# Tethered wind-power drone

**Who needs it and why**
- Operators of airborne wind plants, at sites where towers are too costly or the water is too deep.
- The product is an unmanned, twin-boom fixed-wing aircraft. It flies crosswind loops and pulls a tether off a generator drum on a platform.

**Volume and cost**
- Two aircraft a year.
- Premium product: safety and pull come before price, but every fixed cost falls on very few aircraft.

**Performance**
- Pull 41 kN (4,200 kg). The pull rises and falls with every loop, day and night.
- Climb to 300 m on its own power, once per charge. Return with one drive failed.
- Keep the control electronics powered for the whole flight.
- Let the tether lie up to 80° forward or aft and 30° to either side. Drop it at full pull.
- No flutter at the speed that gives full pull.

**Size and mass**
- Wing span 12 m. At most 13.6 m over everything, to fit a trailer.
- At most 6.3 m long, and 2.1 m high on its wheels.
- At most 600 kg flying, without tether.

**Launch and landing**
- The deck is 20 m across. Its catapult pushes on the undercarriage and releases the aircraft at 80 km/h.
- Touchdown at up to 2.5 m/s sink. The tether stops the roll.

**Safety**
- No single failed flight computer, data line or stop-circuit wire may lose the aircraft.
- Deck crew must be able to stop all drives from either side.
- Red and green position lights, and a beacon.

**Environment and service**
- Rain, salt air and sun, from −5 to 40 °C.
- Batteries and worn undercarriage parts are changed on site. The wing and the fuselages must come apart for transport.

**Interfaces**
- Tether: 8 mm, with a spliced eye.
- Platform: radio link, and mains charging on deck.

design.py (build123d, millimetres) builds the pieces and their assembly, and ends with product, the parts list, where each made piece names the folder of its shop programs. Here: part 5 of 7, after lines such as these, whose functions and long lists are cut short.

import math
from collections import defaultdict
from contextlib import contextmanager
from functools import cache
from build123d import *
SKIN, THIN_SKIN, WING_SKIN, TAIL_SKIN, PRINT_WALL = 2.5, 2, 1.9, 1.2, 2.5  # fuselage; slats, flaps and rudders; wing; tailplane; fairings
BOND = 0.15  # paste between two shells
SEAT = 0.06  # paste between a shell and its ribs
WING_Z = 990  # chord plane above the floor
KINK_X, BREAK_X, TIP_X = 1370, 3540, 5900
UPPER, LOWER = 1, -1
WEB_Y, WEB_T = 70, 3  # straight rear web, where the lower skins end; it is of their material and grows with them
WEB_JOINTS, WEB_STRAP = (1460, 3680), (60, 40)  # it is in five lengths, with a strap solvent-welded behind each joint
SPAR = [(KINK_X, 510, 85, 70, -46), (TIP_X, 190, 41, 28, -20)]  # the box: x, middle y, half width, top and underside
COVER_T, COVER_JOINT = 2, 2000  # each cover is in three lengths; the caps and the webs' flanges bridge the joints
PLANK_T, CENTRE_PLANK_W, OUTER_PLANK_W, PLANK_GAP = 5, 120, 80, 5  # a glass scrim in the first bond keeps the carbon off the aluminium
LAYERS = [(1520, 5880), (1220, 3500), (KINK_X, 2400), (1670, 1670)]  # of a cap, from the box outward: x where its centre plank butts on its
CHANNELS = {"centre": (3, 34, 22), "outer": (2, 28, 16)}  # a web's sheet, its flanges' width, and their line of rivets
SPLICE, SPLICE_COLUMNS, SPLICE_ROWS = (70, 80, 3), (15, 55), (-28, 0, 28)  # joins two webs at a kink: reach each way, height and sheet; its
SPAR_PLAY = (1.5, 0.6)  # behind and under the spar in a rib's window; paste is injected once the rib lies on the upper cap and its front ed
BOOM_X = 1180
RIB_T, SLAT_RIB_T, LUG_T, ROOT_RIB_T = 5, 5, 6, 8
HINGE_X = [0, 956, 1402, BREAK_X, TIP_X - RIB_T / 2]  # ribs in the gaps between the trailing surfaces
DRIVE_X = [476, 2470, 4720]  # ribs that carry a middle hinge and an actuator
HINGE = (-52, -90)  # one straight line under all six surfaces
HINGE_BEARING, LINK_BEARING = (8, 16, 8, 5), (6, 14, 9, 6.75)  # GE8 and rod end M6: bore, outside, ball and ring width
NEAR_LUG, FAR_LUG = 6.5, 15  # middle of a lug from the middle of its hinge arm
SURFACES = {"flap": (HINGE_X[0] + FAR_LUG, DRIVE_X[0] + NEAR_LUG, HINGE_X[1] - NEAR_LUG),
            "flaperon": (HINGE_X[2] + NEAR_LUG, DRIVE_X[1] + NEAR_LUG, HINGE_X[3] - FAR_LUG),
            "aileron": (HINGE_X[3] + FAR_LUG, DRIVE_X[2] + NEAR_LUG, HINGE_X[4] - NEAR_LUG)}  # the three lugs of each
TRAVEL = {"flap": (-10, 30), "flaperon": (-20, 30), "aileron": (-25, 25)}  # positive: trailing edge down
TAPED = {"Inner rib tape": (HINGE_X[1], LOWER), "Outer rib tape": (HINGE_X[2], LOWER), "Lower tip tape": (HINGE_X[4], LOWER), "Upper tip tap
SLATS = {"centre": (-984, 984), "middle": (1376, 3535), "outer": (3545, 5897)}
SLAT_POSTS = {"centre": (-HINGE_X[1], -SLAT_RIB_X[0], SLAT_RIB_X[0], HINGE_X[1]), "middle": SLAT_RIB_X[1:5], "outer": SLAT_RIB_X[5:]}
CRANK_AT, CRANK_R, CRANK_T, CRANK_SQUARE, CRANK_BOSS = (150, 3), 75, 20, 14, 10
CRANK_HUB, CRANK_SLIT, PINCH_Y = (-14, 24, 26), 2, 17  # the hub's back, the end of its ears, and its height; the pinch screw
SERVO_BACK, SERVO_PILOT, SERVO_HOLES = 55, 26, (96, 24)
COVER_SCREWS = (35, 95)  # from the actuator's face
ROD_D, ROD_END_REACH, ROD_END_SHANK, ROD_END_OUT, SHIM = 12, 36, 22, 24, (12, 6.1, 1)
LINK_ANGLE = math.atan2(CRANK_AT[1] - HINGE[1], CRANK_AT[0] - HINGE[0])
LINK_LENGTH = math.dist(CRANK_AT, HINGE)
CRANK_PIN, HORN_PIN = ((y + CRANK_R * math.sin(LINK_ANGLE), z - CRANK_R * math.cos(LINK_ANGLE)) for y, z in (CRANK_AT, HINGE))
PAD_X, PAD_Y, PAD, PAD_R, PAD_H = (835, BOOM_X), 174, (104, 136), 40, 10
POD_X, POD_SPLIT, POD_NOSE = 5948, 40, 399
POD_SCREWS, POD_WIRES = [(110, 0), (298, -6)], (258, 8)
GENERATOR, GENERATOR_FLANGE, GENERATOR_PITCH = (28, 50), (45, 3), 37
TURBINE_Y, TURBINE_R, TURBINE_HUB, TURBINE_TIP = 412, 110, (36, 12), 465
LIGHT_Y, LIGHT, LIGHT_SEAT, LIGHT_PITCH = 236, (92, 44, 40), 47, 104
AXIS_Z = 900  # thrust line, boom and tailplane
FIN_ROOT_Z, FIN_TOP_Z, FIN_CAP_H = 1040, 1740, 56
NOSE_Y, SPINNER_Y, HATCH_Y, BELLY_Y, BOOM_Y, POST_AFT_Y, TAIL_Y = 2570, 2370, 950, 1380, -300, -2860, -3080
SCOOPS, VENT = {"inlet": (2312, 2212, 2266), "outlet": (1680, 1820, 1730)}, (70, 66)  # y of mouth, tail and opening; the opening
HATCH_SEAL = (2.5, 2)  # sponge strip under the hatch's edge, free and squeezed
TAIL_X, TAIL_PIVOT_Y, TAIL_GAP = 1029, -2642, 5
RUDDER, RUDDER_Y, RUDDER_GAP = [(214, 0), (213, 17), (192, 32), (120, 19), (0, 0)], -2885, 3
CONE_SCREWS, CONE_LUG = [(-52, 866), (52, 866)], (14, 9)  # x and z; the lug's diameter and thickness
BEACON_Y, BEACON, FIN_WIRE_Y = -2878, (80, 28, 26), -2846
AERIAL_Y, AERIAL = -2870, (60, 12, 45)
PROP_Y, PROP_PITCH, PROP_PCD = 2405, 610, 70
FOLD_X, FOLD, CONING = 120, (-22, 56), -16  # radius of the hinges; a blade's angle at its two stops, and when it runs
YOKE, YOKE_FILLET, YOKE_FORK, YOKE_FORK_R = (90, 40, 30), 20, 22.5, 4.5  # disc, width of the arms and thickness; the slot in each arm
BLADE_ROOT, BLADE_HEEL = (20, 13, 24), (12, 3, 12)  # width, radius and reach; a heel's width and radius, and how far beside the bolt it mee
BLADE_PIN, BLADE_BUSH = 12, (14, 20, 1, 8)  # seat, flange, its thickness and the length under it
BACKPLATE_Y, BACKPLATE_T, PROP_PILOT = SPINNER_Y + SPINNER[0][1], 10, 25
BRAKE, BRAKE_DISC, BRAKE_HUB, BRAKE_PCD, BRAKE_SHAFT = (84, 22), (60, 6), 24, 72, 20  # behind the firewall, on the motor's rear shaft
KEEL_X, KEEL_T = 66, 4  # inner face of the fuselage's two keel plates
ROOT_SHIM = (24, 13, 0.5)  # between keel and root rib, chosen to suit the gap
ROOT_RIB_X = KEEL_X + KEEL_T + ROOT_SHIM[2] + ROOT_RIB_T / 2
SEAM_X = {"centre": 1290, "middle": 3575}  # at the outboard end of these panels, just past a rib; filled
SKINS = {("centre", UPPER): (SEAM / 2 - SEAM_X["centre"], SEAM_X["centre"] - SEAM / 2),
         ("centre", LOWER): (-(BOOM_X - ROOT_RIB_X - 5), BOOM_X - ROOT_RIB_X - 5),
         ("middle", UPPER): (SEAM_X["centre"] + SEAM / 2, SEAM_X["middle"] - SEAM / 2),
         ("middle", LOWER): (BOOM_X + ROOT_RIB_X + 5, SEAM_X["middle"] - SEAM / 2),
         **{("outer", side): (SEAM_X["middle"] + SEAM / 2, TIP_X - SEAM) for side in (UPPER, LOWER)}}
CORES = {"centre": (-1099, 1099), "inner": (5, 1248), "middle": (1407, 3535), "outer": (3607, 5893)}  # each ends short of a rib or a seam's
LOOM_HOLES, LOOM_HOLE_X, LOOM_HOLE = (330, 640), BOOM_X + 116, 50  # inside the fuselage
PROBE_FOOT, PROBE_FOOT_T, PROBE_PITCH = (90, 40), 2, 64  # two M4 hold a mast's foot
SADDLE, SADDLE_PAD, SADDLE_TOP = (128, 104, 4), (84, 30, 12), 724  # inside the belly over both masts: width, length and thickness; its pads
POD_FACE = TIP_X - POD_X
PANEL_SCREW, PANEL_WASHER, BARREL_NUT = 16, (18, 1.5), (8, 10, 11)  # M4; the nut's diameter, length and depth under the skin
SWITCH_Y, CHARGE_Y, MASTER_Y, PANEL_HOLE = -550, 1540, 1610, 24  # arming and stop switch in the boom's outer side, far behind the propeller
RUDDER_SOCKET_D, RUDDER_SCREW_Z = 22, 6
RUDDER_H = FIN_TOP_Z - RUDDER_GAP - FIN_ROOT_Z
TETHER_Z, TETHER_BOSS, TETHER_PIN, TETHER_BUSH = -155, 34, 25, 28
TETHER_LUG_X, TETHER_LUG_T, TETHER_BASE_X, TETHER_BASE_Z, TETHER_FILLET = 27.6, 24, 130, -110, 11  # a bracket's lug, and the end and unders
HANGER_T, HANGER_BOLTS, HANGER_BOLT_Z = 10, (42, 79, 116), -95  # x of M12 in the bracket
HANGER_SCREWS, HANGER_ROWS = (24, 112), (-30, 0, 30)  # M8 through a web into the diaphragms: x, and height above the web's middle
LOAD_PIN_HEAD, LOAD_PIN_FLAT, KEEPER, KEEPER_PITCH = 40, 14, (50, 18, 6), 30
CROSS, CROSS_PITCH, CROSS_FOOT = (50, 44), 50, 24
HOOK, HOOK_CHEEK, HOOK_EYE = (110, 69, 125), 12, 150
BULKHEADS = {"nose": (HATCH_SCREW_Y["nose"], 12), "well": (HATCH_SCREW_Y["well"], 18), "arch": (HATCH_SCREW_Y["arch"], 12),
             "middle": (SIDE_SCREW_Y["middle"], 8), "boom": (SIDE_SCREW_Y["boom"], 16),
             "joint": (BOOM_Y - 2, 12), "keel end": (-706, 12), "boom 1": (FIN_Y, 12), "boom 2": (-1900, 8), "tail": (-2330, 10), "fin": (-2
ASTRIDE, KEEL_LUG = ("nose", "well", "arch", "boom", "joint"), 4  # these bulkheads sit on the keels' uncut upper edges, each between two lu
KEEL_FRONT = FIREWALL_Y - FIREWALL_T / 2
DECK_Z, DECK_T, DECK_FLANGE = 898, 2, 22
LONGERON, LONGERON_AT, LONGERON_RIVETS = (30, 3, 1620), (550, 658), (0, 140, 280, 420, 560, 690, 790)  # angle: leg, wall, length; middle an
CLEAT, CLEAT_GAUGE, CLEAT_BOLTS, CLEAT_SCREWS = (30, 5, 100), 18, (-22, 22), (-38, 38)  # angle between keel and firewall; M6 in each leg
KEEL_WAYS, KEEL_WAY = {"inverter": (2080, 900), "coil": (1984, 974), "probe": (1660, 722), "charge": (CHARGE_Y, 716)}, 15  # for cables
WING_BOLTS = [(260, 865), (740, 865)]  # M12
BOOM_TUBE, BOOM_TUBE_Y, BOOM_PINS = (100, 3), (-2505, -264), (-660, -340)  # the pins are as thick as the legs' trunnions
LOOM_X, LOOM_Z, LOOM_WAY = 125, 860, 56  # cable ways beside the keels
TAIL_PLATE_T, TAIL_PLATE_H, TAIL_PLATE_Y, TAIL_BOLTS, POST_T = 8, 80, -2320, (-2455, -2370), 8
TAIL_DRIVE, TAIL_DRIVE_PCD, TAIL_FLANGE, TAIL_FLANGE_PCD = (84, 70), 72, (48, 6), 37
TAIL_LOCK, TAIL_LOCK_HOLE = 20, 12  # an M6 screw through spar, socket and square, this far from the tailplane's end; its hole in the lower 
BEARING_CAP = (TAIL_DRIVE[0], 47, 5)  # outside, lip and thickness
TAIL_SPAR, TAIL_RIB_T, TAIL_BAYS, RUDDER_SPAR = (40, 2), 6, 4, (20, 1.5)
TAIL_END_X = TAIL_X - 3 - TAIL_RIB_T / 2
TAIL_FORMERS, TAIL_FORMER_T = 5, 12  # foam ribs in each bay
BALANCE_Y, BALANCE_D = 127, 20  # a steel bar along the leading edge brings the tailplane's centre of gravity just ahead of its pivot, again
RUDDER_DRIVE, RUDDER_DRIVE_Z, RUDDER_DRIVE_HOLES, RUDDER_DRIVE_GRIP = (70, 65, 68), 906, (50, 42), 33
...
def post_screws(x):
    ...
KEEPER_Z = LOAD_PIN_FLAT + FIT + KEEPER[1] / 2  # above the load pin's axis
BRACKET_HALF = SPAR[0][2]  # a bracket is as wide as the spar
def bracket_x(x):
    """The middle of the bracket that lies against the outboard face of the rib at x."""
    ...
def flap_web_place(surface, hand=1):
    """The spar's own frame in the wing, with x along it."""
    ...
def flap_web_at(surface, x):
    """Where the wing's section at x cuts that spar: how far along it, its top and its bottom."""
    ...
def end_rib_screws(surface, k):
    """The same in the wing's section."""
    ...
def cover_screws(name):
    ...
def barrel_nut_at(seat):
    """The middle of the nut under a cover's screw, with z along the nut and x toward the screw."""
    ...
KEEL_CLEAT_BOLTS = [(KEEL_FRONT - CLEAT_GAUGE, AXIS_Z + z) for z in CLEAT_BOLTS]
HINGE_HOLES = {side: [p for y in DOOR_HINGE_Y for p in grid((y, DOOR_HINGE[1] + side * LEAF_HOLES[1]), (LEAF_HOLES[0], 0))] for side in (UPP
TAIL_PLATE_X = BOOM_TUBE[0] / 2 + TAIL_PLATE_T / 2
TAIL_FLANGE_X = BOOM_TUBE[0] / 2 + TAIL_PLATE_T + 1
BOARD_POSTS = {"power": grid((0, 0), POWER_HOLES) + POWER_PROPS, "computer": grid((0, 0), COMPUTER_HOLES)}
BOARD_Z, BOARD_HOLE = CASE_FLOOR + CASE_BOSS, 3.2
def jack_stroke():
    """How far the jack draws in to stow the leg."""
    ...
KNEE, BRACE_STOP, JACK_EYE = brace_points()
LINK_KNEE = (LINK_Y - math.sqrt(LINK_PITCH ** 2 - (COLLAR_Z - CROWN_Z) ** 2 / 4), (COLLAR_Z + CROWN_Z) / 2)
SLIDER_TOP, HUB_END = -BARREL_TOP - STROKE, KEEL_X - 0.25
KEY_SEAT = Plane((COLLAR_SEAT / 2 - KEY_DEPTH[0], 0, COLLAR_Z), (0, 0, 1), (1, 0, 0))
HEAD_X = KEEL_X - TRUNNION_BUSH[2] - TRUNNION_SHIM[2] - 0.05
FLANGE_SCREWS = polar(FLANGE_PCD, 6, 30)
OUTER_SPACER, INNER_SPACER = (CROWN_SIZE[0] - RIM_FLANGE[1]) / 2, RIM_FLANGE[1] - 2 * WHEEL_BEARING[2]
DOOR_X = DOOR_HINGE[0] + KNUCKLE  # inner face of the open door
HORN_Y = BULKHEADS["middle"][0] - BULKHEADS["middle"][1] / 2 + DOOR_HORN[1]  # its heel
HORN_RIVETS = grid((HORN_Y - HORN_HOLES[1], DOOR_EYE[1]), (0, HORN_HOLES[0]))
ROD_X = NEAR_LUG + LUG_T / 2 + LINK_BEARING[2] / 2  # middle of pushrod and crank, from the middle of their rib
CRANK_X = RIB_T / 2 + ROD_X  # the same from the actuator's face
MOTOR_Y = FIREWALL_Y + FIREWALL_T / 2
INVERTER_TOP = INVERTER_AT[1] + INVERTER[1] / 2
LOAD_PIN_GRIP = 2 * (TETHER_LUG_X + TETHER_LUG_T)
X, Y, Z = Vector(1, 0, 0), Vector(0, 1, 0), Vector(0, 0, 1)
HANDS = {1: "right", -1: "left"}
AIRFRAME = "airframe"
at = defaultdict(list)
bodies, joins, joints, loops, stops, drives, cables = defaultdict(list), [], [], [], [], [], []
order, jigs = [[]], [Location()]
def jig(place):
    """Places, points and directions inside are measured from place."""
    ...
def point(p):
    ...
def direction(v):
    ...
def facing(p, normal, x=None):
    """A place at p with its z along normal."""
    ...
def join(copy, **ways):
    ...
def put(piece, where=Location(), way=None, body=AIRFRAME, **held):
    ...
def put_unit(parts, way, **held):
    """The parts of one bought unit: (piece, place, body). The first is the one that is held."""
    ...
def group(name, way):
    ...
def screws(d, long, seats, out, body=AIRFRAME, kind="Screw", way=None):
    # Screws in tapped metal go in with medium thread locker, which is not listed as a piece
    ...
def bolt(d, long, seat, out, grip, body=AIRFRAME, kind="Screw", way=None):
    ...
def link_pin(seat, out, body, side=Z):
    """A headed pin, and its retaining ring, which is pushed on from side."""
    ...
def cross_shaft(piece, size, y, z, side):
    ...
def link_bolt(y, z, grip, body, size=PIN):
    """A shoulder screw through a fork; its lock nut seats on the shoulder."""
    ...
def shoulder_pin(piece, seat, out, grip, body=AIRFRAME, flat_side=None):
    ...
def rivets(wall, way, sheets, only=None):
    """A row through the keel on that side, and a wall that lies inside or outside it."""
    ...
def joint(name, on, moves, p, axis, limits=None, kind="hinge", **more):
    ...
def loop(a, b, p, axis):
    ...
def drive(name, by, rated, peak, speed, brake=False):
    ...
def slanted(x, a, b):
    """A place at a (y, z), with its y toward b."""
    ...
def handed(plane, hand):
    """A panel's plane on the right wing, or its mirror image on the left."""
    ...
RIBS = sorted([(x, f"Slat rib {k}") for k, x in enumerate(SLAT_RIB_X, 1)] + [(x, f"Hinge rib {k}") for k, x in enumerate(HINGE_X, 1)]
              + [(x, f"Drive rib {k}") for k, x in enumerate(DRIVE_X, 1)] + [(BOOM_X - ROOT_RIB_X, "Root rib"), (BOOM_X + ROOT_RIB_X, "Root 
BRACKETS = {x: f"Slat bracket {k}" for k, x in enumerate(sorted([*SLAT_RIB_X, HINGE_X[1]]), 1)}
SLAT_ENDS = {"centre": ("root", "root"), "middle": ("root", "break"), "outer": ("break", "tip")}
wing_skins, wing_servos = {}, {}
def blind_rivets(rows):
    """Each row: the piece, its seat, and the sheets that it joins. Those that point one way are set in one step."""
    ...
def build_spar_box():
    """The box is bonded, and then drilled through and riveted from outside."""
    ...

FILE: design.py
def lay_caps(covers):
    """Layer on layer, under a vacuum bag. Gives a function that names the spar's outermost piece at x."""
    planks = {}

    def outermost(x, side, layers=len(LAYERS)):
        hand, below = 1 if x > 0 else -1, [k for k in range(layers) if abs(x) < LAYERS[k][1]]
        return planks[side, hand * (abs(x) > LAYERS[below[-1]][0]), below[-1]] if below else covers[side, hand * (abs(x) > COVER_JOINT)]
    for side in (UPPER, LOWER):
        for layer, (butt, end) in enumerate(LAYERS):
            for hand in (0, *HANDS) if end > butt else (0,):
                bed = box_plane(side, hand).offset(BOND + layer * (PLANK_T + BOND))
                under = [outermost(bed.from_local_coords((along, 0, 0)).X, side, layer) for along in steps(*plank_ends(layer, bool(hand)), 2)]
                planks[side, hand, layer] = put(plank_name(layer, bool(hand), side), bed.location, Z * side * 40, glue=list(dict.fromkeys(under)))
    return outermost


def build_spar():
    """Each rib is threaded on as far as its stop in the wing's jig, and hoops both caps to the box. The splices' rivets stand proud, and so follow the ribs."""
    (_, y0, _, top0, bottom0), (_, y1, _, top1, bottom1) = SPAR
    covers, webs, splices = build_spar_box()
    cap = lay_caps(covers)

    def hangers(hand):
        for way in (1, -1):
            put("Tether hanger", Pos(0, y0 + way * (BRACKET_HALF + HANGER_T / 2), 0) * Rot(0, 0, 90 - 90 * hand), Y * way * 20, glue=webs[way, 0])
            screws(8, 30, [(hand * x, y0 + way * (BRACKET_HALF + HANGER_T), web_line(0, way).Z + z) for x in HANGER_SCREWS for z in HANGER_ROWS], Y * way)
    ribs, afloat = {}, Vector(0, SPAR_PLAY[0] / 2, SPAR_PLAY[1] / 2)
    hangers(-1)
    for x, piece in RIBS:
        for hand in HANDS if x else (1,):
            outer = Vector(hand * (TIP_X - KINK_X), y1 - y0, (top1 + bottom1 - top0 - bottom0) / 2) * ((TIP_X + 20 - max(x, KINK_X)) / (TIP_X - KINK_X))
            ribs[hand * x] = put(piece, Pos(hand * x, 0, 0), [afloat, *([X * hand * (KINK_X - x)] * (x < KINK_X)), outer], glue=cap(hand * x, UPPER))
        if not x:
            hangers(1)
    blind_rivets([(f"Blind rivet grip {SPLICE[2] + CHANNELS[web_kind(web)][0]}", seat, [webs[way, web], splice])
                  for (way, hand), splice in splices.items() for web, row in splice_seats(way, hand).items() for seat in row])
    return cap, ribs


def bay_name(bay, hand):
    return "Centre" if bay == "centre" else f"{HANDS[hand].title()} {bay}"


def build_wing_box():
    cap, ribs = build_spar()
    webs = {(bay, hand): put(f"{bay.title()} rear web", Pos(0, WEB_Y + WEB_T / 2, 0) * Rot(0, 0, 90 - 90 * hand), Y * -200, glue=[rib for x, rib in ribs.items() if x0 < hand * x < x1])
            for bay, (x0, x1) in REAR_WEBS.items() for hand in ((1,) if bay == "centre" else HANDS)}
    for hand in HANDS:
        lengths = [webs["centre", 1], webs["middle", hand], webs["outer", hand]]
        for k, x in enumerate(WEB_JOINTS):
            put("Rear web strap", Pos(hand * x, WEB_Y - SEAT - WEB_T / 2, 0), Y * -20, glue=lengths[k:k + 2])
    for (surface, x) in zip(SURFACES, DRIVE_X):
        for hand, side in HANDS.items():
            crank, down = f"{side} {surface} crank", Z * -hand
            with jig(Pos(hand * (x - RIB_T / 2), *CRANK_AT) * Rot(0, 90 - 90 * hand, 0)):
                swing = Rot(hand * math.degrees(LINK_ANGLE) + 90 - 90 * hand, 0, 0)
                wing_servos[surface, hand] = put_unit([("Surface actuator", Location(), AIRFRAME), ("Surface actuator output", swing, crank)], [X * -32, down * 120])
                screws(5, 12, [(RIB_T, *p) for p in grid((0, 0), SERVO_HOLES)], X)
                with jig(Pos(CRANK_X, 0, 0) * swing):
                    put("Crank", way=X * (CRANK_T + 5), body=crank, clamp=wing_servos[surface, hand][1])
                    screws(6, 25, [(0, PINCH_Y, -CRANK_HUB[2] / 2)], -Z, crank)
                put(f"Clip {CROSS_SHAFT}", facing(X * (CRANK_X + CRANK_T / 2 + FIT), X, -down), down * 17, crank)
    cores, strips, tapes = {}, {}, {}
    for piece, (x, side) in TAPED.items():
        for hand in HANDS:
            tapes[hand * x, side] = put(piece, Pos(hand * x, 0, 0), Z * side * 60, glue=ribs[hand * x])
    for side, level in ((LOWER, "lower"), (UPPER, "upper")):
        for bay in SLATS:
            x0, x1 = SKINS[bay, side]
            for hand in (1,) if bay == "centre" else HANDS:
                name, key = f"{bay_name(bay, hand)} {level}", (bay, side, hand)
                with group(f"{name.lower()} panel", Z * side * 200):
                    wing_skins[key] = put(f"{name} skin", glue=[webs[bay, hand], *(tapes.get((x, side), rib) for x, rib in ribs.items() if x0 < hand * x < x1)])
                    cores[key] = [put(f"{bay_name(part, way)} {level} core", way=Z * -side * 120, glue=[wing_skins[key], *dict.fromkeys(cap(way * x, side) for x in steps(*CORES[part], 8)[:-1])])
                                  for part, way in ([("inner", way) for way in HANDS] if (bay, side) == ("centre", UPPER) else [(bay, hand)])]
                    if (side, hand) in strips:
                        join(wing_skins[key], glue=strips[side, hand])
                    if bay == "middle":
                        strips[side, hand] = put(f"{HANDS[hand].title()} {level} splice strip", Pos(hand * SEAM_X[bay], 0, 0), Z * -side * 120, glue=wing_skins[key])
                    elif (bay, side) == ("centre", UPPER):
                        strips |= {(side, way): put("Root splice strip", Pos(way * SEAM_X[bay], 0, 0), Z * -120, glue=wing_skins[key]) for way in HANDS}
                if side == UPPER:
                    join(wing_skins[key], glue=wing_skins[bay, LOWER, hand])
                    join(cores[bay, LOWER, hand][0], glue=cores[key])
    for surface, x in zip(SURFACES, DRIVE_X):
        for hand, side in HANDS.items():
            put(f"{side.title()} {surface} cover", way=Z * -40)
            screws(4, COVER_SCREW[surface], [(hand * (x - RIB_T / 2 - along), CRANK_AT[0], cover_seat(x)) for along in COVER_SCREWS], -Z, kind="Button screw")
    for x in (hand * x for x in PAD_X for hand in HANDS):
        with jig(Pos(x, 0, 0)):
            put("Patch antenna", pad_plane().location, Z * 20, glue=wing_skins["centre", UPPER, 1])
            put("Antenna pad", way=pad_plane().z_dir * 30, glue=wing_skins["centre", UPPER, 1])


COVER_SCREW = {"flap": 30, "flaperon": 30, "aileron": 25}


def build_gimbal():
    y = SPAR[0][1]
    for hand in HANDS:
        with jig(Pos(0, y, 0) * Rot(0, 0, 90 - 90 * hand)):
            bracket = put("Tether bracket", way=Z * -60)
            put("Thrust race", facing((TETHER_LUG_X, 0, TETHER_Z), -X), [X * -5, Z * -60], glue=bracket)
            for way in (1, -1):
                screws(12, 30, [(x, way * (BRACKET_HALF + HANGER_T), HANGER_BOLT_Z) for x in HANGER_BOLTS], Y * way)
    with jig(Pos(0, y, TETHER_Z)):
        with group("gimbal", Z * -80):
            cross = put("Gimbal cross", body="gimbal")
            for hand in HANDS:
                put("Gimbal bush", facing(X * hand * CROSS[0] / 2, -X * hand), X * hand * 25, "gimbal", press=cross)
                put("Thrust washer", facing(X * hand * CROSS[0] / 2, X * hand), X * hand * 10, "gimbal", glue=cross)
                put("Gimbal bush", facing((0, hand * CROSS[1] / 2, -CROSS_PITCH), -Y * hand), Y * hand * 25, "gimbal", press=cross)
            put("Tether release", Pos(0, 0, -CROSS_PITCH), Z * -60, "tether hook")
            shoulder_pin("Gimbal pin", (0, HOOK[1] / 2, -CROSS_PITCH), Y, HOOK[1], "tether hook")
        shoulder_pin("Load pin", X * -LOAD_PIN_GRIP / 2, -X, LOAD_PIN_GRIP, flat_side=Z)
        put("Load pin keeper", facing((-LOAD_PIN_GRIP / 2, 0, KEEPER_Z), -X, Y), X * -30)
        screws(6, 16, [(-LOAD_PIN_GRIP / 2 - KEEPER[2], *p) for p in grid((0, KEEPER_Z), (KEEPER_PITCH, 0))], -X)
        # The tether's pull sets both angles; their sensors are left out
        joint("tether pitch", AIRFRAME, "gimbal", (0, 0, 0), X, (-90, 90), holds_by="load")
        joint("tether roll", "gimbal", "tether hook", (0, 0, -CROSS_PITCH), Y, (-35, 35), holds_by="load")


def build_slat(slat, hand):
    right, ends = slat_panel(slat)
    plane = handed(right, hand)
    posts = [hand * x for x in SLAT_POSTS[slat]]
    seat = lambda x, more=0: math.copysign(bracket_x(abs(x)) + more, x)
    name = f"{bay_name(slat, hand)} slat"
    with group(name.lower(), Vector(0, 200, -40)):
        shell = put(name, plane.location)
        for x in posts:
            put(BRACKETS[abs(x)], Pos(seat(x), 0, 0), plane.z_dir * -80, glue=shell)
        back_plate = put(f"{slat.title()} slat back", plane.location * Pos(0, 0, -THIN_SKIN / 2) * Rot(0, 90 - 90 * hand, 0), plane.y_dir * -220, glue=shell)
        for size, share, out in zip(SLAT_ENDS[slat], (2.5 / ends[1][0], 1 - 2.5 / ends[1][0]), (-1, 1)):
            x, edge, _ = mix(*ends, share)
            along = (plane.from_local_coords((hand * ends[1][0], ends[1][1], 0)) - plane.origin).normalized()
            put(f"Slat end {size}", plane.location * Pos(hand * x, edge, 0), along * out * 15, glue=back_plate)
    for x in posts:
        screws(5, 10, [(seat(x, SLAT_RIB_T / 2), *p) for p in post_screws(abs(x))], X * math.copysign(1, x))


def build_surface(surface, hand):
    """A flap or aileron on its three bearings, and the pushrod from its crank."""
    side = HANDS[hand]
    body, plane, lugs = f"{side} {surface}", handed(flap_panel(surface)[0], hand), SURFACES[surface]
    shell = lambda level: f"Flap {level} shell" if surface == "flap" else f"{side.title()} {surface} {level} shell"
    sheet = plane.location * Pos(-flap_panel(surface)[1][1][0] * (surface == "flap" and hand < 0), 0, 0)
    with group(body, Y * -150):
        lower, ribs, tapes = put(shell("lower"), sheet, body=body), [], defaultdict(list)
        with group(f"{body} frame", X.cross(plane.y_dir) * 140):
            with jig(flap_web_place(surface, hand)):
                web = put(f"{surface.title()} web", body=body)
                for near, far in zip(lugs, lugs[1:]):
                    for face, level in ((UPPER, 1), (LOWER, 2)):
                        a, b = (Vector(cut[0], 0, cut[level]) for cut in (flap_web_at(surface, near), flap_web_at(surface, far)))
                        tapes[face].append(put(f"{surface.title()} tape", facing((a + b) / 2, (b - a).cross(Y * face), b - a), Z * face * 10, body, glue=web))
            for k, x in enumerate(lugs):
                rib = f"Flap {'horn' if k == 1 else 'end'} rib" if surface == "flap" else f"{surface.title()} {('inner', 'horn', 'outer')[k]} rib"
                out = X * hand * (k - 1)
                ribs.append(put(rib, Pos(hand * x, 0, 0), plane.z_dir * -60 if k == 1 else out * 20, body, glue=web))
                if k != 1:
                    screws(4, 16, [Vector(hand * x, *p) + out * LUG_T / 2 for p in end_rib_screws(surface, k)], out, body, "Countersunk screw")
        join(lower, glue=[ribs[1], *tapes[LOWER]])
        for rib, x in zip(ribs, lugs):
            seat = facing((hand * x, *HINGE), X)
            put_unit([("Hinge bearing", seat, body), ("Hinge bearing ball", seat, AIRFRAME)], X * 10, press=rib)
        put(shell("upper"), sheet, plane.z_dir * 50, body, glue=[lower, ribs[1], *tapes[UPPER]])
    arm = lugs[1] - NEAR_LUG
    bolt(8, 25, (hand * (lugs[1] + HINGE_BEARING[2] / 2), *HINGE), X * hand, HINGE_BEARING[2] + RIB_T)
    for lug, way in ((lugs[0], 1), (lugs[2], -1)):
        if lug - way * NEAR_LUG in HINGE_X:
            bolt(8, 25, (hand * (lug + way * HINGE_BEARING[2] / 2), *HINGE), X * hand * way, HINGE_BEARING[2] + RIB_T)
    x = hand * (arm + ROD_X)
    rod, crank = f"{body} pushrod", f"{body} crank"
    with jig(slanted(x, HORN_PIN, CRANK_PIN)):
        with group(rod, Z * -100):
            put("Pushrod", facing(Y * ROD_END_OUT, Y), body=rod)
            for y, way, holder in ((0, 1, body), (LINK_LENGTH, -1, crank)):
                with group(f"{rod} end at {holder}", Y * -way * 20):
                    put_unit([("Rod end", facing(Y * y, X, Y * way), rod), ("Rod end ball", facing(Y * y, X), holder)], None)
                    put("Thin nut M6", facing(Y * (y + way * ROD_END_OUT), Y * -way), Y * way * 20, rod)
        put("Shim", facing(X * hand * LINK_BEARING[2] / 2, X * hand), X * hand * 5, body)
        bolt(6, 25, X * hand * (LINK_BEARING[2] / 2 + SHIM[2]), X * hand, SHIM[2] + LINK_BEARING[2] + LUG_T, body)
        bolt(6, 30, (-hand * CRANK_T / 2, LINK_LENGTH, 0), X * -hand, CRANK_T, crank, "Countersunk screw")
    joint(body, AIRFRAME, body, (hand * lugs[1], *HINGE), X, TRAVEL[surface])
    joint(crank, AIRFRAME, crank, (hand * arm, *CRANK_AT), X, TRAVEL[surface])
    joint(rod, crank, rod, (x, *CRANK_PIN), X)
    loop(rod, body, (x, *HORN_PIN), X)
    drive(body, wing_servos[surface, hand], 60, 120, 60)


def hang_surfaces():
    for surface in SURFACES:
        for hand in HANDS:
            build_surface(surface, hand)
    reach = FAR_LUG + HINGE_BEARING[2] / 2
    for x in (0, BREAK_X, -BREAK_X):
        for way in (1, -1):
            put("Hinge spacer", facing((x + way * RIB_T / 2, *HINGE), X * way), Z * -30)
        bolt(8, 50, (x + reach, *HINGE), X, 2 * reach)


def build_tip(hand):
    side = HANDS[hand]
    with jig(Pos(hand * POD_X, 0, 0)):
        pod = put(f"{side.title()} pod", way=X * hand * 40)
        screws(4, 10, [(hand * (POD_FACE + 6), *p) for p in POD_SCREWS], X * hand)
        put(f"{side.title()} pod tail", way=X * hand * 100, glue=pod)
        for p in grid((LIGHT_Y, 0), (LIGHT_PITCH, 0)):
            put("Insert M4", facing((hand * LIGHT_SEAT, *p), X * hand), X * hand * 12, press=pod)
        for z, _ in polar(GENERATOR_PITCH, 2):
            put("Insert M3", facing((0, POD_NOSE, z), Y), Y * 10, press=pod)
        put("Green light" if hand > 0 else "Red light", facing((hand * LIGHT_SEAT, LIGHT_Y, 0), X * hand, Y), X * hand * 20)
        screws(4, 12, [(hand * (LIGHT_SEAT + 2), *p) for p in grid((LIGHT_Y, 0), (LIGHT_PITCH, 0))], X * hand, kind="Button screw")
        turbine, nose = f"{side} turbine", facing(Y * POD_NOSE, Y, Z)
        put_unit([("Generator", nose, AIRFRAME), ("Generator shaft", nose, turbine)], Y * 60)
        screws(3, 12, [(0, POD_NOSE + GENERATOR_FLANGE[1], z) for z, _ in polar(GENERATOR_PITCH, 2)], Y, kind="Button screw")
        put("Turbine rotor", way=Y * 30, body=turbine)
        put("Turbine nut", facing(Y * (TURBINE_Y + TURBINE_HUB[1] / 2), Y), Y * 20, turbine)
        joint(turbine, AIRFRAME, turbine, Y * POD_NOSE, Y)

def build_leg(name, keels):
    """An oleo strut that folds toward y, a brace that locks over centre, and the jack that folds the brace."""
    leg, slider, wheel, upper, lower, jack, rod = (f"{name} {part}" for part in ("leg", "slider", "wheel", "upper brace", "lower brace", "jack", "jack rod"))
    links, axle = [f"{name} upper link", f"{name} lower link"], Z * -LEG_LENGTH
    for hand in HANDS:
        put("Trunnion bush", facing(X * hand * KEEL_X, X * hand), [X * -hand * 10, Z * -120], press=keels[hand])
    with group(leg, Z * -200):
        barrel = put("Barrel", body=leg)
        put("Collar key", KEY_SEAT.location, X * 10, leg)
        put("Collar", Pos(0, 0, COLLAR_Z), Z * -200, leg)
        put("Ring nut", facing(Z * (COLLAR_Z - COLLAR_T / 2), -Z), Z * -200, leg)
        put("Trunnion head", way=Z * 60, body=leg)
        with group(f"{name} plug", Z * 290):
            plug = put("Barrel plug", body=leg)
            put("Barrel seal", Pos(0, 0, PLUG_SEAL_Z), Z * -240, leg)
            put("Filling valve", Pos(0, VALVE_Y, BARREL_TOP + 4), Z * 15, leg)
        with group(slider, Z * -200):
            piston = put("Slider", body=slider)
            with group(f"{name} gland", Z * -230):
                gland = put("Gland", body=leg)
                put("Barrel seal", Pos(0, 0, GLAND_SEAL_Z), Z * 15, leg)
                put("Rod seal", Pos(0, 0, ROD_SEAL_Z), Z * 35, leg)
                put("Rod seal", Pos(0, 0, WIPER_Z), Z * -10, leg)
        crown = put("Crown", Pos(0, 0, CROWN_Z), Z * -40, slider, clamp=piston)
        put("Dowel", facing((-DOWEL[1] / 2, 0, CROWN_Z), X), X * -70, slider, press=crown)
        screws(8, 50, [(CROWN_SIZE[0] / 2, CROWN_PINCH, CROWN_Z)], X, slider)
        for hand in HANDS:
            put("Fork plate", Pos(hand * (CROWN_SIZE[0] + FORK_T) / 2, 0, 0), X * hand * 20, slider)
            screws(8, 20, [(hand * (CROWN_SIZE[0] / 2 + FORK_T), *p) for p in grid((0, CROWN_Z), (FORK_SCREWS, 0))], X * hand, slider)
        with group(wheel, Z * -130):
            with jig(facing(axle, X)):
                rim = put("Wheel rim", body=wheel)
                put("Tyre", way=Z * -60, body=wheel)
                put("Rim flange", Pos(0, 0, -RIM_FLANGE[1] / 2), Z * -20, wheel)
                screws(5, 12, [(*p, -RIM_FLANGE[1] / 2) for p in FLANGE_SCREWS], -Z, wheel)
            for hand in HANDS:
                seat = facing(axle + X * hand * (INNER_SPACER + WHEEL_BEARING[2]) / 2, X * hand)
                put_unit([("Wheel bearing", seat, wheel), ("Wheel bearing inner ring", seat, slider)], X * hand * 20, press=rim)
                if hand > 0:
                    put("Inner axle spacer", facing(axle - X * INNER_SPACER / 2, X), X * -45, slider)
        for hand in HANDS:
            put("Outer axle spacer", facing(axle + X * hand * RIM_FLANGE[1] / 2, X * hand), Z * -120, slider)
        bolt(12, 90, axle + X * (CROWN_SIZE[0] / 2 + FORK_T), X, CROWN_SIZE[0] + 2 * FORK_T, slider)
        for piece, body, holder, z in zip(("Forked torque link", "Torque link"), links, (leg, slider), (COLLAR_Z, CROWN_Z)):
            with group(body, Y * -60), jig(slanted(0, (LINK_Y, z), LINK_KNEE)):
                bar = put(piece, body=body)
                for y, wide in [(0, LINK_W), (LINK_PITCH, LINK_TONGUE)][:1 + (holder == slider)]:
                    for hand in HANDS:
                        put("Link bush", facing((hand * wide / 2, y, 0), X * -hand), X * hand * 20, body, press=bar)
            link_bolt(LINK_Y, z, LINK_FORK, holder)
        link_bolt(*LINK_KNEE, LINK_W, links[0])
    for hand in HANDS:
        put("Trunnion shim", facing(X * hand * HEAD_X, X * hand), Z * -130, leg)
    shoulder_pin("Trunnion", X * TRUNNION_GRIP / 2, X, TRUNNION_GRIP, leg)
    with group(f"{name} brace", [Y * 4, Z * -290, X * 250]):
        hub = put("Brace hub", facing((0, *BRACE_HUB), X), body=upper)
        for hand in HANDS:
            put("Hub bush", facing((hand * HUB_END, *BRACE_HUB), X * -hand), X * hand * 20, upper, press=hub)
        plates = [put("Upper brace", Pos((FORK_SLOT + BRACE_T) / 2, 0, 0), X * 70, upper, press=hub)]
        stop = put("Brace stop", facing((0, *BRACE_STOP), X), X * -15, upper, press=plates)
        put("Upper brace", Pos(-(FORK_SLOT + BRACE_T) / 2, 0, 0), X * -70, upper, press=[hub, stop])
        brace = put("Lower brace", slanted(0, KNEE, BRACE_FOOT), Vector(0, 40, -40), lower)
        link_pin((PIN_GRIP / 2, *KNEE), X, upper)
        unit = put_unit([("Leg jack", slanted(0, JACK_ANCHOR, JACK_EYE) * Rot(0, 180, 0), jack), ("Leg jack rod", slanted(0, JACK_EYE, JACK_ANCHOR), rod)], Z * 60)
        link_pin((PIN_GRIP / 2, *JACK_EYE), X, upper)
    cross_shaft("Cross shaft", CROSS_SHAFT, *BRACE_HUB, Z)
    for hand in HANDS:
        put("Jack spacer", facing((hand * (LINK_T / 2 + 0.25), *JACK_ANCHOR), X * hand), Z * -280)
    cross_shaft("Jack shaft", JACK_SHAFT, *JACK_ANCHOR, -Z)
    link_pin((PIN_GRIP / 2, *BRACE_FOOT), X, leg, Y)
    pull = (Vector(0, *JACK_ANCHOR) - Vector(0, *JACK_EYE)).normalized()
    joint(jack + " pivot", AIRFRAME, jack, (0, *JACK_ANCHOR), X)
    joint(jack, jack, rod, (0, *JACK_EYE), pull, (0, JACK_STROKE), "slide")
    joint(upper, AIRFRAME, upper, (0, *BRACE_HUB), X)
    joint(lower, upper, lower, (0, *KNEE), X)
    joint(leg, AIRFRAME, leg, (0, 0, 0), X)
    loop(rod, upper, (0, *JACK_EYE), X)
    loop(lower, leg, (0, *BRACE_FOOT), X)
    joint(f"{name} shock", leg, slider, Z * BARREL_END, Z, (0, STROKE), "slide", holds_by="load")  # gas and oil hold it out and are not drawn
    joint(links[0], leg, links[0], (0, LINK_Y, COLLAR_Z), X)
    joint(links[1], links[0], links[1], (0, *LINK_KNEE), X)
    loop(links[1], slider, (0, LINK_Y, CROWN_Z), X)
    joint(wheel, slider, wheel, axle, X)
    stops.extend([{"joint": f"{name} shock", "at": 0, "between": [piston, gland]}, {"joint": f"{name} shock", "at": STROKE, "between": [piston, plug]},
                  {"joint": jack, "at": 0, "between": [stop, brace]}])
    drive(jack, unit, 6000, 7000, 16, brake=True)


JACK_STROKE = round(jack_stroke(), 1)
DOOR_SHUT_EYE = (DOOR_HINGE[0] + DOOR_EYE[1] - DOOR_HINGE[1], DOOR_HINGE[1] - DOOR_EYE[0] + DOOR_HINGE[0])
DOOR_STROKE = round(math.dist(DOOR_EYE, DOOR_ANCHOR) - math.dist(DOOR_SHUT_EYE, DOOR_ANCHOR), 1)


def rivet_to_door(piece, places, sheets, door):
    for p in places:
        put(piece, facing((DOOR_X + DOOR_T, *p), X), X * 20, door, stake=sheets)


def build_door(side):
    door, jack, rod = f"{side} door", f"{side} door jack", f"{side} door jack rod"
    y, thick = BULKHEADS["middle"]
    middle = y + thick / 2 + 0.5 + DOOR_JACK[0] / 2
    eye, anchor = (Vector(x, middle, z) for x, z in (DOOR_EYE, DOOR_ANCHOR))
    with group(door, Z * -80):
        panel_copy = put("Door", body=door)
        horn = put("Door horn", Pos(DOOR_X, HORN_Y, DOOR_EYE[1]) * Rot(0, 0, 180), X * -20, door)
        rivet_to_door("Horn rivet", HORN_RIVETS, [panel_copy, horn], door)
        for along in DOOR_HINGE_Y:
            seat = Pos(DOOR_HINGE[0], along, DOOR_HINGE[1])
            leaves = put_unit([("Door hinge leaf", seat, door), ("Door hinge", seat, AIRFRAME)], X * -20)
            rivet_to_door("Hinge rivet", [p for p in HINGE_HOLES[LOWER] if abs(p[0] - along) < LEAF[0]], [panel_copy, leaves[0]], door)
    for p in HINGE_HOLES[UPPER]:
        bolt(4, 16, (KEEL_X + KEEL_T + LONGERON[1], *p), X, LONGERON[1] + KEEL_T + LEAF[2])
    toward = (eye - anchor).normalized()
    unit = put_unit([("Door jack", facing(anchor, Y.cross(toward), Y), jack), ("Door jack rod", facing(eye, toward.cross(Y), Y), rod)], [X * -10, Z * -300])
    put("Washer M10", facing((eye.X, HORN_Y, eye.Z), Y), X * -40, door)
    for p, body in ((anchor, AIRFRAME), (eye, door)):
        link_pin((p.X, y - thick / 2, p.Z), -Y, body, -X)
    joint(jack + " pivot", AIRFRAME, jack, anchor, Y)
    joint(jack, jack, rod, eye, -toward, (0, DOOR_STROKE), "slide", after={f"{side} {leg} jack": JACK_STROKE for leg in LEG_Y})
    joint(door, AIRFRAME, door, (DOOR_HINGE[0], DOOR_HINGE_Y[1], DOOR_HINGE[1]), Y)
    loop(rod, door, eye, Y)
    drive(jack, unit, 300, 500, 30, brake=True)  # it has no brake of its own: its screw locks itself


def bay_place(bay, hand, lift=0):
    """On the outside of the keel on that hand, with x along the fuselage and y up."""
    return facing((hand * (KEEL_X + KEEL_T + lift), *BAYS[bay][0]), X * hand, Y * hand)


def mount(piece, bay, hand):
    with jig(bay_place(bay, hand)):
        put(piece, way=Z * 20)
        screws(4, 8, [(*p, 3) for p in grid((0, 0), BAYS[bay][1])], Z)


def mount_board(bay, hand):
    name, high = bay.title(), CASES[bay][2]
    with jig(bay_place(bay, hand)):
        case = put(f"{name} case", way=Z * 20)
        put(f"{name} board", Pos(0, 0, BOARD_Z), Z * high)
        screws(3, 6, [(*p, BOARD_Z + BOARD_T) for p in BOARD_POSTS[bay]], Z)
        with group(f"lid of {case}", Z * 20):
            lid = put(f"{name} lid", Pos(0, 0, high))
            put(f"{name} gasket", Pos(0, 0, high - GASKET[0]), Z * -10, glue=lid)
        screws(4, high + LID_T + KEEL_T, [(*p, high + LID_T) for p in grid((0, 0), BAYS[bay][1])], Z)


def computers(hand):
    """The keels of a fuselage that carry a flight computer: both on the left, the outboard one on the right."""
    return (hand, -hand)[:1 + (hand < 0)]


def barrel_nuts(seats, frame):
    for nut in map(barrel_nut_at, seats):
        put("Barrel nut", nut.location, nut.z_dir * 20, glue=frame)


def build_keel_box(side):
    outside, frames, keels = KEEL_X + KEEL_T, {"middle": put("Middle bulkhead")}, {}
    for way, half in HANDS.items():
        with group(f"{side} keel {half}", X * way * 30):
            keels[way] = put("Keel", Pos(way * (KEEL_X + KEEL_T / 2), 0, 0), glue=frames["middle"])
            longeron = put("Longeron", facing((way * outside, *LONGERON_AT), Y * way, X * way), X * way * 20, glue=keels[way])
            rivets(LONGERON[1], way, [keels[way], longeron])
            for y in LEG_Y.values():
                boss = put("Keel boss", Pos(way * (outside + KEEL_BOSS[1] / 2), y, LEG_Z), X * way * 20, glue=keels[way])
                rivets(KEEL_BOSS[1], way, [keels[way], boss], lambda p: abs(p[0] - y) < KEEL_BOSS[0])
            barrel_nuts(side_screws(way, ["middle"]), put(f"{half.title()} former", way=X * way * 40, glue=[keels[way], longeron]))
            put("Firewall cleat", facing((way * outside, KEEL_FRONT, AXIS_Z), Z * -way, X * way), X * way * 20)
            for p in KEEL_CLEAT_BOLTS:
                bolt(6, 20, (way * (outside + CLEAT[1]), *p), X * way, CLEAT[1] + KEEL_T)
    both = list(keels.values())
    deck = put("Deck", way=Z * 150, glue=[*both, frames["middle"]])
    for way in HANDS:
        rivets(DECK_T, way, [keels[way], deck])
    for name in ASTRIDE:
        with group(f"{side} {name} bulkhead", Z * 450):
            frames[name] = put(f"{name.capitalize()} bulkhead", glue=both)
            barrel_nuts(cover_screws(name), frames[name])
    frames["keel end"] = put("Keel end bulkhead", way=Y * -30, glue=both)
    return frames, keels


def build_fuselage_frame(hand):
    """Keels, bulkheads, boom, drives and equipment of one fuselage; hand also tells which side is outboard."""
    side, outside = HANDS[hand], KEEL_X + KEEL_T
    frames, keels = build_keel_box(side)
    propeller, motor_place = f"{side} propeller", facing((0, MOTOR_Y, AXIS_Z), Y, Z)
    with group(f"{side} motor", Y * 60):
        frames["firewall"] = put("Firewall")
        motor = put_unit([("Motor", motor_place, AIRFRAME), ("Motor rotor", motor_place, propeller)], Y * 20)
        screws(8, 25, [(x, KEEL_FRONT, AXIS_Z + z) for x, z in polar(MOTOR_PCD, 4, 45)], -Y)
        with jig(facing((0, KEEL_FRONT, AXIS_Z), -Y, Z)):
            put_unit([("Motor brake", Location(), AIRFRAME), ("Motor brake disc", Location(), propeller)], Z * 25)
            screws(4, 30, [(*p, BRAKE[1]) for p in polar(BRAKE_PCD, 3)], Z)
    screws(6, 16, [(way * (outside + CLEAT_GAUGE), KEEL_FRONT - CLEAT[1], AXIS_Z + z) for way in HANDS for z in CLEAT_SCREWS], -Y)
    joint(propeller, AIRFRAME, propeller, (0, BACKPLATE_Y, AXIS_Z), Y)
    drive(propeller, motor, 36, 55, 27000, brake=True)

    boom = put("Boom tube", Pos(0, 0, AXIS_Z), Y * -460, glue=[frames[name] for name in ("boom", "joint", "keel end")])
    for y in BOOM_PINS:
        shoulder_pin("Boom pin", (outside, y, AXIS_Z), X, 2 * outside)
    for name in ("boom 1", "boom 2", "tail", "fin"):
        frames[name] = put(f"{name.capitalize()} bulkhead", way=Y * (BOOM_TUBE_Y[0] - BULKHEADS[name][0] - 20), glue=boom)
    for y in TAIL_BOLTS:
        put("Tail sleeve", facing((-BOOM_TUBE[0] / 2, y, AXIS_Z), X), X * (BOOM_TUBE[0] + 5), glue=boom)
    tail_plates = {}
    for way in HANDS:
        with group(f"{side} tail plate {HANDS[way]}", Y * -220):
            tail_plates[way] = put("Tail plate", Pos(way * TAIL_PLATE_X, 0, AXIS_Z), glue=[frames["tail"], frames["fin"]])
            if way == hand:
                with jig(facing((hand * BOOM_TUBE[0] / 2, TAIL_PIVOT_Y, AXIS_Z), X * hand, Z * -hand)):
                    tail_drives[hand] = put_unit([("Tailplane actuator", Location(), AIRFRAME), ("Tailplane actuator output", Location(), "tailplane")], Z * -20)
                    screws(5, 16, [(*p, TAIL_PLATE_T) for p in polar(TAIL_DRIVE_PCD, 4, 45)], Z)
            else:
                seat = facing((way * TAIL_PLATE_X, TAIL_PIVOT_Y, AXIS_Z), X)
                put_unit([("Tail bearing", seat, AIRFRAME), ("Tail bearing inner ring", seat, "tailplane")], X * way * 20, press=tail_plates[way])
                with jig(facing((way * TAIL_PLATE_X, TAIL_PIVOT_Y, AXIS_Z), X * -way, Y)):
                    for face in (UPPER, LOWER):
                        put("Bearing cap", facing(Z * face * TAIL_PLATE_T / 2, Z * face, X), Z * face * 10)
                    for p in polar(TAIL_DRIVE_PCD, 4, 45):
                        bolt(5, 25, (*p, TAIL_PLATE_T / 2 + BEARING_CAP[2]), Z, TAIL_PLATE_T + 2 * BEARING_CAP[2])
    for y in TAIL_BOLTS:
        bolt(8, 130, (TAIL_PLATE_X + TAIL_PLATE_T / 2, y, AXIS_Z), X, 2 * TAIL_PLATE_X + TAIL_PLATE_T)
    rudder = f"{side} rudder"
    with group(f"{side} fin post", Y * -30):
        frames["post"] = put("Fin post", glue=list(tail_plates.values()))
        unit = put_unit([("Rudder actuator", Location(), AIRFRAME), ("Rudder actuator output", Pos(0, RUDDER_Y, RUDDER_SQUARE_Z), rudder)], Y * -30)
        screws(4, 40, [(x, POST_AFT_Y - RUDDER_DRIVE_GRIP, z) for x, z in grid((0, RUDDER_DRIVE_Z), RUDDER_DRIVE_HOLES)], -Y)
    joint(rudder, AIRFRAME, rudder, (0, RUDDER_Y, RUDDER_SQUARE_Z), Z, (-25, 25))
    drive(rudder, unit, 12, 25, 90)

    for leg, turn in (("front", 180), ("rear", 0)):
        with jig(Pos(0, LEG_Y[leg], LEG_Z) * Rot(0, 0, turn)):
            build_leg(f"{side} {leg}", {way: keels[-way if turn else way] for way in HANDS})
    build_door(side)

    for piece, shim, d, long, places in (("Battery pack", "Pack shim", 8, 20, PACK_SCREWS), ("Inverter", "Inverter shim", 5, 16, INVERTER_SCREWS)):
        put(piece, way=Z * 350)
        for way in HANDS:
            for p in places:
                put(shim, facing((way * UNIT_X, *p), X * way), Z * 100)
            screws(d, long, [(way * outside, *p) for p in places], X * way)
    for name, way in [("inverter", hand), ("coil", hand), ("charge", -hand), *(("probe", way) for way in computers(hand))]:
        put("Grommet", facing((way * outside, *KEEL_WAYS[name]), X * -way), X * way * 10, glue=keels[way])  # its snap bead is left out, and it is bonded in
    put("Contactor", Pos(0, CONTACTOR_Y, INVERTER_TOP), Z * 100)
    screws(4, 8, [(*p, INVERTER_TOP + 3) for p in grid((0, CONTACTOR_Y), (CONTACTOR_PITCH, 0))], Z)
    mount_board("power", hand)
    mount("Charger", "charger", hand)
    mount("Backup battery", "power", -hand)
    mount("Converter", "charger", -hand)
    for way in computers(hand):
        mount_board("computer", way)
        mount("Gyro", "gyro", way)
    if hand > 0:
        mount("Radio", "computer", -hand)
    return frames


tail_drives = {}


def panel_screws(seats):
    for seat in seats:
        put("Panel screw", seat.location, seat.z_dir * (PANEL_SCREW + 2))


def build_propeller(side):
    propeller = f"{side} propeller"
    put("Backplate", way=Y * 40, body=propeller)
    yoke = put("Propeller yoke", Pos(0, PROP_Y, 0), Y * 20, propeller)
    screws(8, 60, [(x, PROP_Y + YOKE[2] / 2, z) for z, x in polar(PROP_PCD, 6)], Y, propeller)
    put("Spinner", way=Y * 100, body=propeller)
    for seat in spinner_screws():
        screws(4, 10, [seat.origin], seat.z_dir, propeller, "Button screw")
    for k in (1, 2):
        name = f"{side} blade {k}"
        with jig(Rot(0, 180 * k, 0) * Pos(FOLD_X, PROP_Y, 0)):
            with group(name, X * 40):
                blade = put("Propeller blade", body=name)
                for face in (UPPER, LOWER):
                    put("Blade bush", facing(Z * face * BLADE_ROOT[0] / 2, Z * -face), Z * face * 12, name, press=blade)
            with jig(Rot(0, -90, 0)):
                link_bolt(0, 0, YOKE[1], propeller, BLADE_PIN)
            joint(name, propeller, name, (0, 0, 0), -Z, FOLD, holds_by="load")
            stops.extend({"joint": name, "at": angle, "between": [blade, yoke]} for angle in FOLD)


def close_fuselage(hand, frames):
    """The slat roots stay with the wing and the flap roots with the fuselage, so that the two part at their four bolts."""
    side = HANDS[hand]
    on = lambda *names: [frames[name] for name in names]
    halves_of = {way: name.title() for way, name in HANDS.items()}
    roots, saddles, booms, tails = {}, {}, {}, {}
    for way, half in halves_of.items():
        roots[way] = put(f"{half} slat root", way=[X * way * 20, Vector(way * 150, 300, 0)], glue=wing_skins["centre", UPPER, 1])
        saddles[way] = put(f"{half} flap root", way=[Y * -120, Z * 200], glue=on("boom", "joint"))
    with group(f"{side} belly", [Z * -100, Y * 60, Z * -250]):
        belly = put("Nose belly", glue=on("well", "nose", "firewall"))
        for piece, y in (("Charging socket", CHARGE_Y), ("Master switch", MASTER_Y)):
            put(piece, Pos(0, y, hull_row(y)[1]), Z * -50, glue=belly)  # on sealant; the panel nut is left out
        for name in SCOOPS:
            put(f"Air {name}", way=Z * -50, glue=belly)
        with group(f"{side} probe saddle", Z * 250):
            saddle = put("Probe saddle", glue=[belly, frames["nose"]])
            for seat in map(Plane, probe_screws(1) + probe_screws(-1)):
                put("Insert M4", seat.offset(SADDLE_PAD[2]).location, seat.z_dir * 12, press=saddle)
    for way in HANDS:
        with jig(probe_seat(way).location):
            put("Air data probe" if way in computers(hand) else "Probe blank", way=Z * -20)
            screws(4, 16, [(*p, -PROBE_FOOT_T) for p in grid((0, 0), (0, PROBE_PITCH))], -Z, kind="Button screw")
    for way, half in halves_of.items():
        put(f"{half} side shell", way=[X * way * 25, Z * -400])
        panel_screws(side_screws(way))

    rudder = f"{side} rudder"
    with jig(Pos(0, RUDDER_Y, FIN_ROOT_Z)):
        with group(rudder, Z * 80):
            spar = put("Rudder spar", body=rudder)
            ribs = [put("Rudder rib", Pos(0, 0, z) * Rot(0, 90, 0), Z * (RUDDER_H - z + 10), rudder, glue=spar) for z in steps(6, RUDDER_H - 6, 2)]
            put("Rudder socket", Pos(0, 0, RUDDER_SQUARE_Z - FIN_ROOT_Z), Z * -50, rudder, glue=spar)
            put("Rudder pivot", Pos(0, 0, RUDDER_H - 2), Z * 40, rudder, glue=spar)
            shells = [put("Rudder shell", Pos(0, 0, RUDDER_H / 2) * Rot(0, way * 90, 0), X * way * 40, rudder, glue=ribs) for way in HANDS]
            join(shells[0], glue=shells[1])
    put("Set screw", facing((SQUARE / 2 + 5, RUDDER_Y, RUDDER_SQUARE_Z + RUDDER_SCREW_Z), X), X * 8, rudder)

    for way, half in halves_of.items():
        booms[way] = put(f"{half} {'outer ' * (way == hand)}boom shell", way=X * way * 180, glue=on("joint", "keel end", "boom 1"))
        tails[way] = put(f"{half} tail shell", way=X * way * 180, glue=on("boom 1", "boom 2", "tail", "fin", "post"))
    for halves in (roots, saddles, booms, tails):
        join(halves[1], glue=halves[-1])
    put("Arming switch", switch_seat(hand).location, switch_seat(hand).z_dir * -50, glue=booms[hand])  # on sealant alone, so that it can be changed from outside
    cone = put("Tail cone", way=Y * -100)
    screws(4, 16, [(x, POST_AFT_Y - CONE_LUG[1], z) for x, z in CONE_SCREWS], -Y)
    put("Tail hatch", way=Z * -50)
    screws(4, 30, tail_hatch_screws(), -Z)
    with group(f"{side} hatch", Z * 200):
        hatch = put("Nose hatch")
        for way in HANDS:
            put("Hatch seal", Pos(0, 0, AXIS_Z + HATCH_SEAL[1] - HATCH_SEAL[0] / 2) * Rot(0, 90 - 90 * way, 0), Z * -10, glue=hatch)
    panel_screws(hatch_screws())
    put(f"{side.title()} tail root", way=X * -hand * 50, glue=tails[-hand])
    put(f"{side.title()} tail root end", way=X * -hand * 50, glue=cone)
    cap = put("Fin cap", way=Z * 40, glue=[frames["post"], *tails.values()])
    put("Beacon" if hand < 0 else "Radio aerial", Pos(0, BEACON_Y if hand < 0 else AERIAL_Y, FIN_TOP_Z + BOND + FIN_CAP_H), Z * 20, glue=cap)
    with jig(Pos(0, 0, AXIS_Z)):
        build_propeller(side)
    return tails[hand]


def hang_tailplane(outer_shells):
    body = "tailplane"
    with jig(Pos(0, TAIL_PIVOT_Y, AXIS_Z)):
        with group(body, Z * 100):
            spar = put("Tailplane spar", facing(X * (3 - TAIL_X), X, Y), body=body)
            places = steps(-TAIL_END_X, TAIL_END_X, TAIL_BAYS * (TAIL_FORMERS + 1))
            ribs = [put("Tailplane former" if k % (TAIL_FORMERS + 1) else "Tailplane rib", Pos(x, 0, 0), X * (TAIL_X - x + 10), body, glue=spar) for k, x in enumerate(places[1:-1], 1)]
            put("Balance bar", facing(Y * BALANCE_Y, X), X * 2 * TAIL_X, body, glue=ribs)
            for hand in HANDS:
                put("Tailplane socket", facing(X * hand * TAIL_X, X * -hand, Y), X * hand * 55, body, glue=spar)
            shells = [put(f"Tailplane {level} shell", Rot(0, 90 - 90 * side, 0), Z * side * 60, body, glue=ribs) for side, level in ((UPPER, "upper"), (LOWER, "lower"))]
            for hand in HANDS:
                put("Tailplane end", Pos(hand * TAIL_END_X, 0, 0), X * hand * 20, body, glue=shells)
            join(shells[0], glue=shells[1])
        for hand in HANDS:
            with jig(facing(X * hand * (BOOM_X + TAIL_FLANGE_X), X * -hand, Y)):
                put("Tailplane shaft", way=Z * -340, body=body)
                screws(5, 16, [(*p, -TAIL_FLANGE[1]) for p in polar(TAIL_FLANGE_PCD, 4, 45)], -Z, body)
            screws(6, 30, [(hand * (TAIL_X - TAIL_LOCK), 0, -TAIL_SPAR[0] / 2)], -Z, body)
        joint(body, AIRFRAME, body, X * (BOOM_X - TAIL_PLATE_X), X, (-15, 15))
    for hand, side in HANDS.items():
        put(f"{side.title()} shaft cap", Pos(hand * BOOM_X, 0, 0), X * hand * 40, glue=outer_shells[hand])
        drive(body, tail_drives[hand], 50, 110, 60)


@cache
def build():
    wing, frames, shells = Pos(0, 0, WING_Z), {}, {}
    with jig(wing):
        build_wing_box()
        build_gimbal()
    for hand, side in HANDS.items():
        with jig(Pos(hand * BOOM_X, 0, 0)):
            with group(f"{side} fuselage frame", Z * -300):
                frames[hand] = build_fuselage_frame(hand)
            for way in HANDS:
                for p in WING_BOLTS:
                    put("Root shim", facing((way * (KEEL_X + KEEL_T), *p), X * way), [Z * -40, X * way * 50, Z * -300])
                    bolt(12, 30, (way * (ROOT_RIB_X + ROOT_RIB_T / 2), *p), X * way, ROOT_RIB_T + ROOT_SHIM[2] + KEEL_T, way=[X * way * 60, Z * -350])
            shells[hand] = close_fuselage(hand, frames[hand])
    hang_tailplane(shells)
    with jig(wing):
        for slat in SLATS:
            for hand in (1,) if slat == "centre" else HANDS:
                build_slat(slat, hand)
        hang_surfaces()
        for hand in HANDS:
            build_tip(hand)
    lay_cables()


# ======================================================================================================================
# Cables
# ======================================================================================================================

# Each loom is drawn as one round cable; its braided sleeve, and the ties and edge strips at each hole, are left out
LOOM, HIGH_VOLTAGE, COAX = "black rubber", "#e0731d rubber", "#8a6a3c plastic"
LANE, FAN_X = 11, 157  # between two cables in a way; where those from the power case turn


def cable(d, route, finish=LOOM, end_on=AIRFRAME, carried=1):
    """A cable along straight runs, with bends of three and a half diameters. Its last runs may ride on another body."""
    route, through = [Vector(p) for p in route], []
    runs = [b - a for a, b in zip(route, route[1:])]
    through.append([AIRFRAME, point(route[0]), direction(runs[0].normalized())])
    for k, (corner, before, after) in enumerate(zip(route[1:], runs, runs[1:])):
        back_by = max(3.5 * d * math.tan(math.radians(before.get_angle(after)) / 2), 4)
        for run, way in ((before, -1), (after, 1)):
            body = end_on if 2 * k + (way > 0) >= 2 * (len(runs) - carried) - 1 else AIRFRAME
            through.append([body, point(corner + run.normalized() * way * back_by), direction(run.normalized())])
    through.append([end_on, point(route[-1]), direction(runs[-1].normalized())])
    cables.append({"d": d, "finish": finish, "through": through})


def on_copy(piece, k, *points):
    """Points of a piece's copy, in the present jig."""
    return [(jigs[-1].inverse() * at[piece][k] * Pos(p)).position for p in points]


def plug(bay, hand, where, high, x):
    """Out of a connector in a bay, as far as x."""
    top = (bay_place(bay, hand) * Pos(*where, high)).position
    return [top, Vector(hand * x, top.Y, top.Z)]


def lane(k):
    """x and z of a cable's place in the ways beside the keel."""
    return LOOM_X + LANE * (k % 3 - 1), LOOM_Z - 42 + LANE * (k // 3)


def aft(k, side, y):
    x, z = lane(k)
    return [(side * x, BULKHEADS["arch"][0] + 50, z), (side * x, y, z)]


def up_and_along(k, side, hand, ahead, span):
    """From lane k up into the wing, and through the ribs' holes to the wing's station span."""
    y, (x, z) = LOOM_HOLES[ahead] + LANE * ((k // 3) % 3 - 1), lane(k)
    x, rise = side * (x - LOOM_X + LOOM_HOLE_X - BOOM_X), 7 * (k % 3 - 1)
    start, way = hand * BOOM_X + x, math.copysign(1, span - hand * BOOM_X - x)
    ribs = sorted({at_x * s for at_x, _ in RIBS for s in HANDS if 0 < (at_x * s - start) * way and (span - at_x * s) * way > 0}, key=lambda v: v * way)
    holes = [(at_x, *wing_hole(abs(at_x), 0.42 if ahead else 0.78, ahead)) for at_x in ribs]
    route = [*aft(k, side, y + 70), (x, y, z), (x, y, WING_Z + holes[0][2] + rise)]
    route += [(at_x - hand * BOOM_X, hy + 7 * ((k // 3) % 3 - 1), WING_Z + hz + rise) for at_x, hy, hz, _ in holes if abs(at_x) >= KINK_X or at_x == ribs[-1]]
    return route


def down_the_boom(k, side, x):
    """From lane k over the keel, and along the boom tube above its bolts."""
    z = AXIS_Z + 22
    return [*aft(k, side, 200), (side * (LOOM_X - 20), -50 - LANE * (k % 3), z + 18), (x, -90 - LANE * (k % 3), z + 18), (x, BOOM_TUBE_Y[1] + 24, z), (x, BOOM_TUBE_Y[0] - 15, z)]
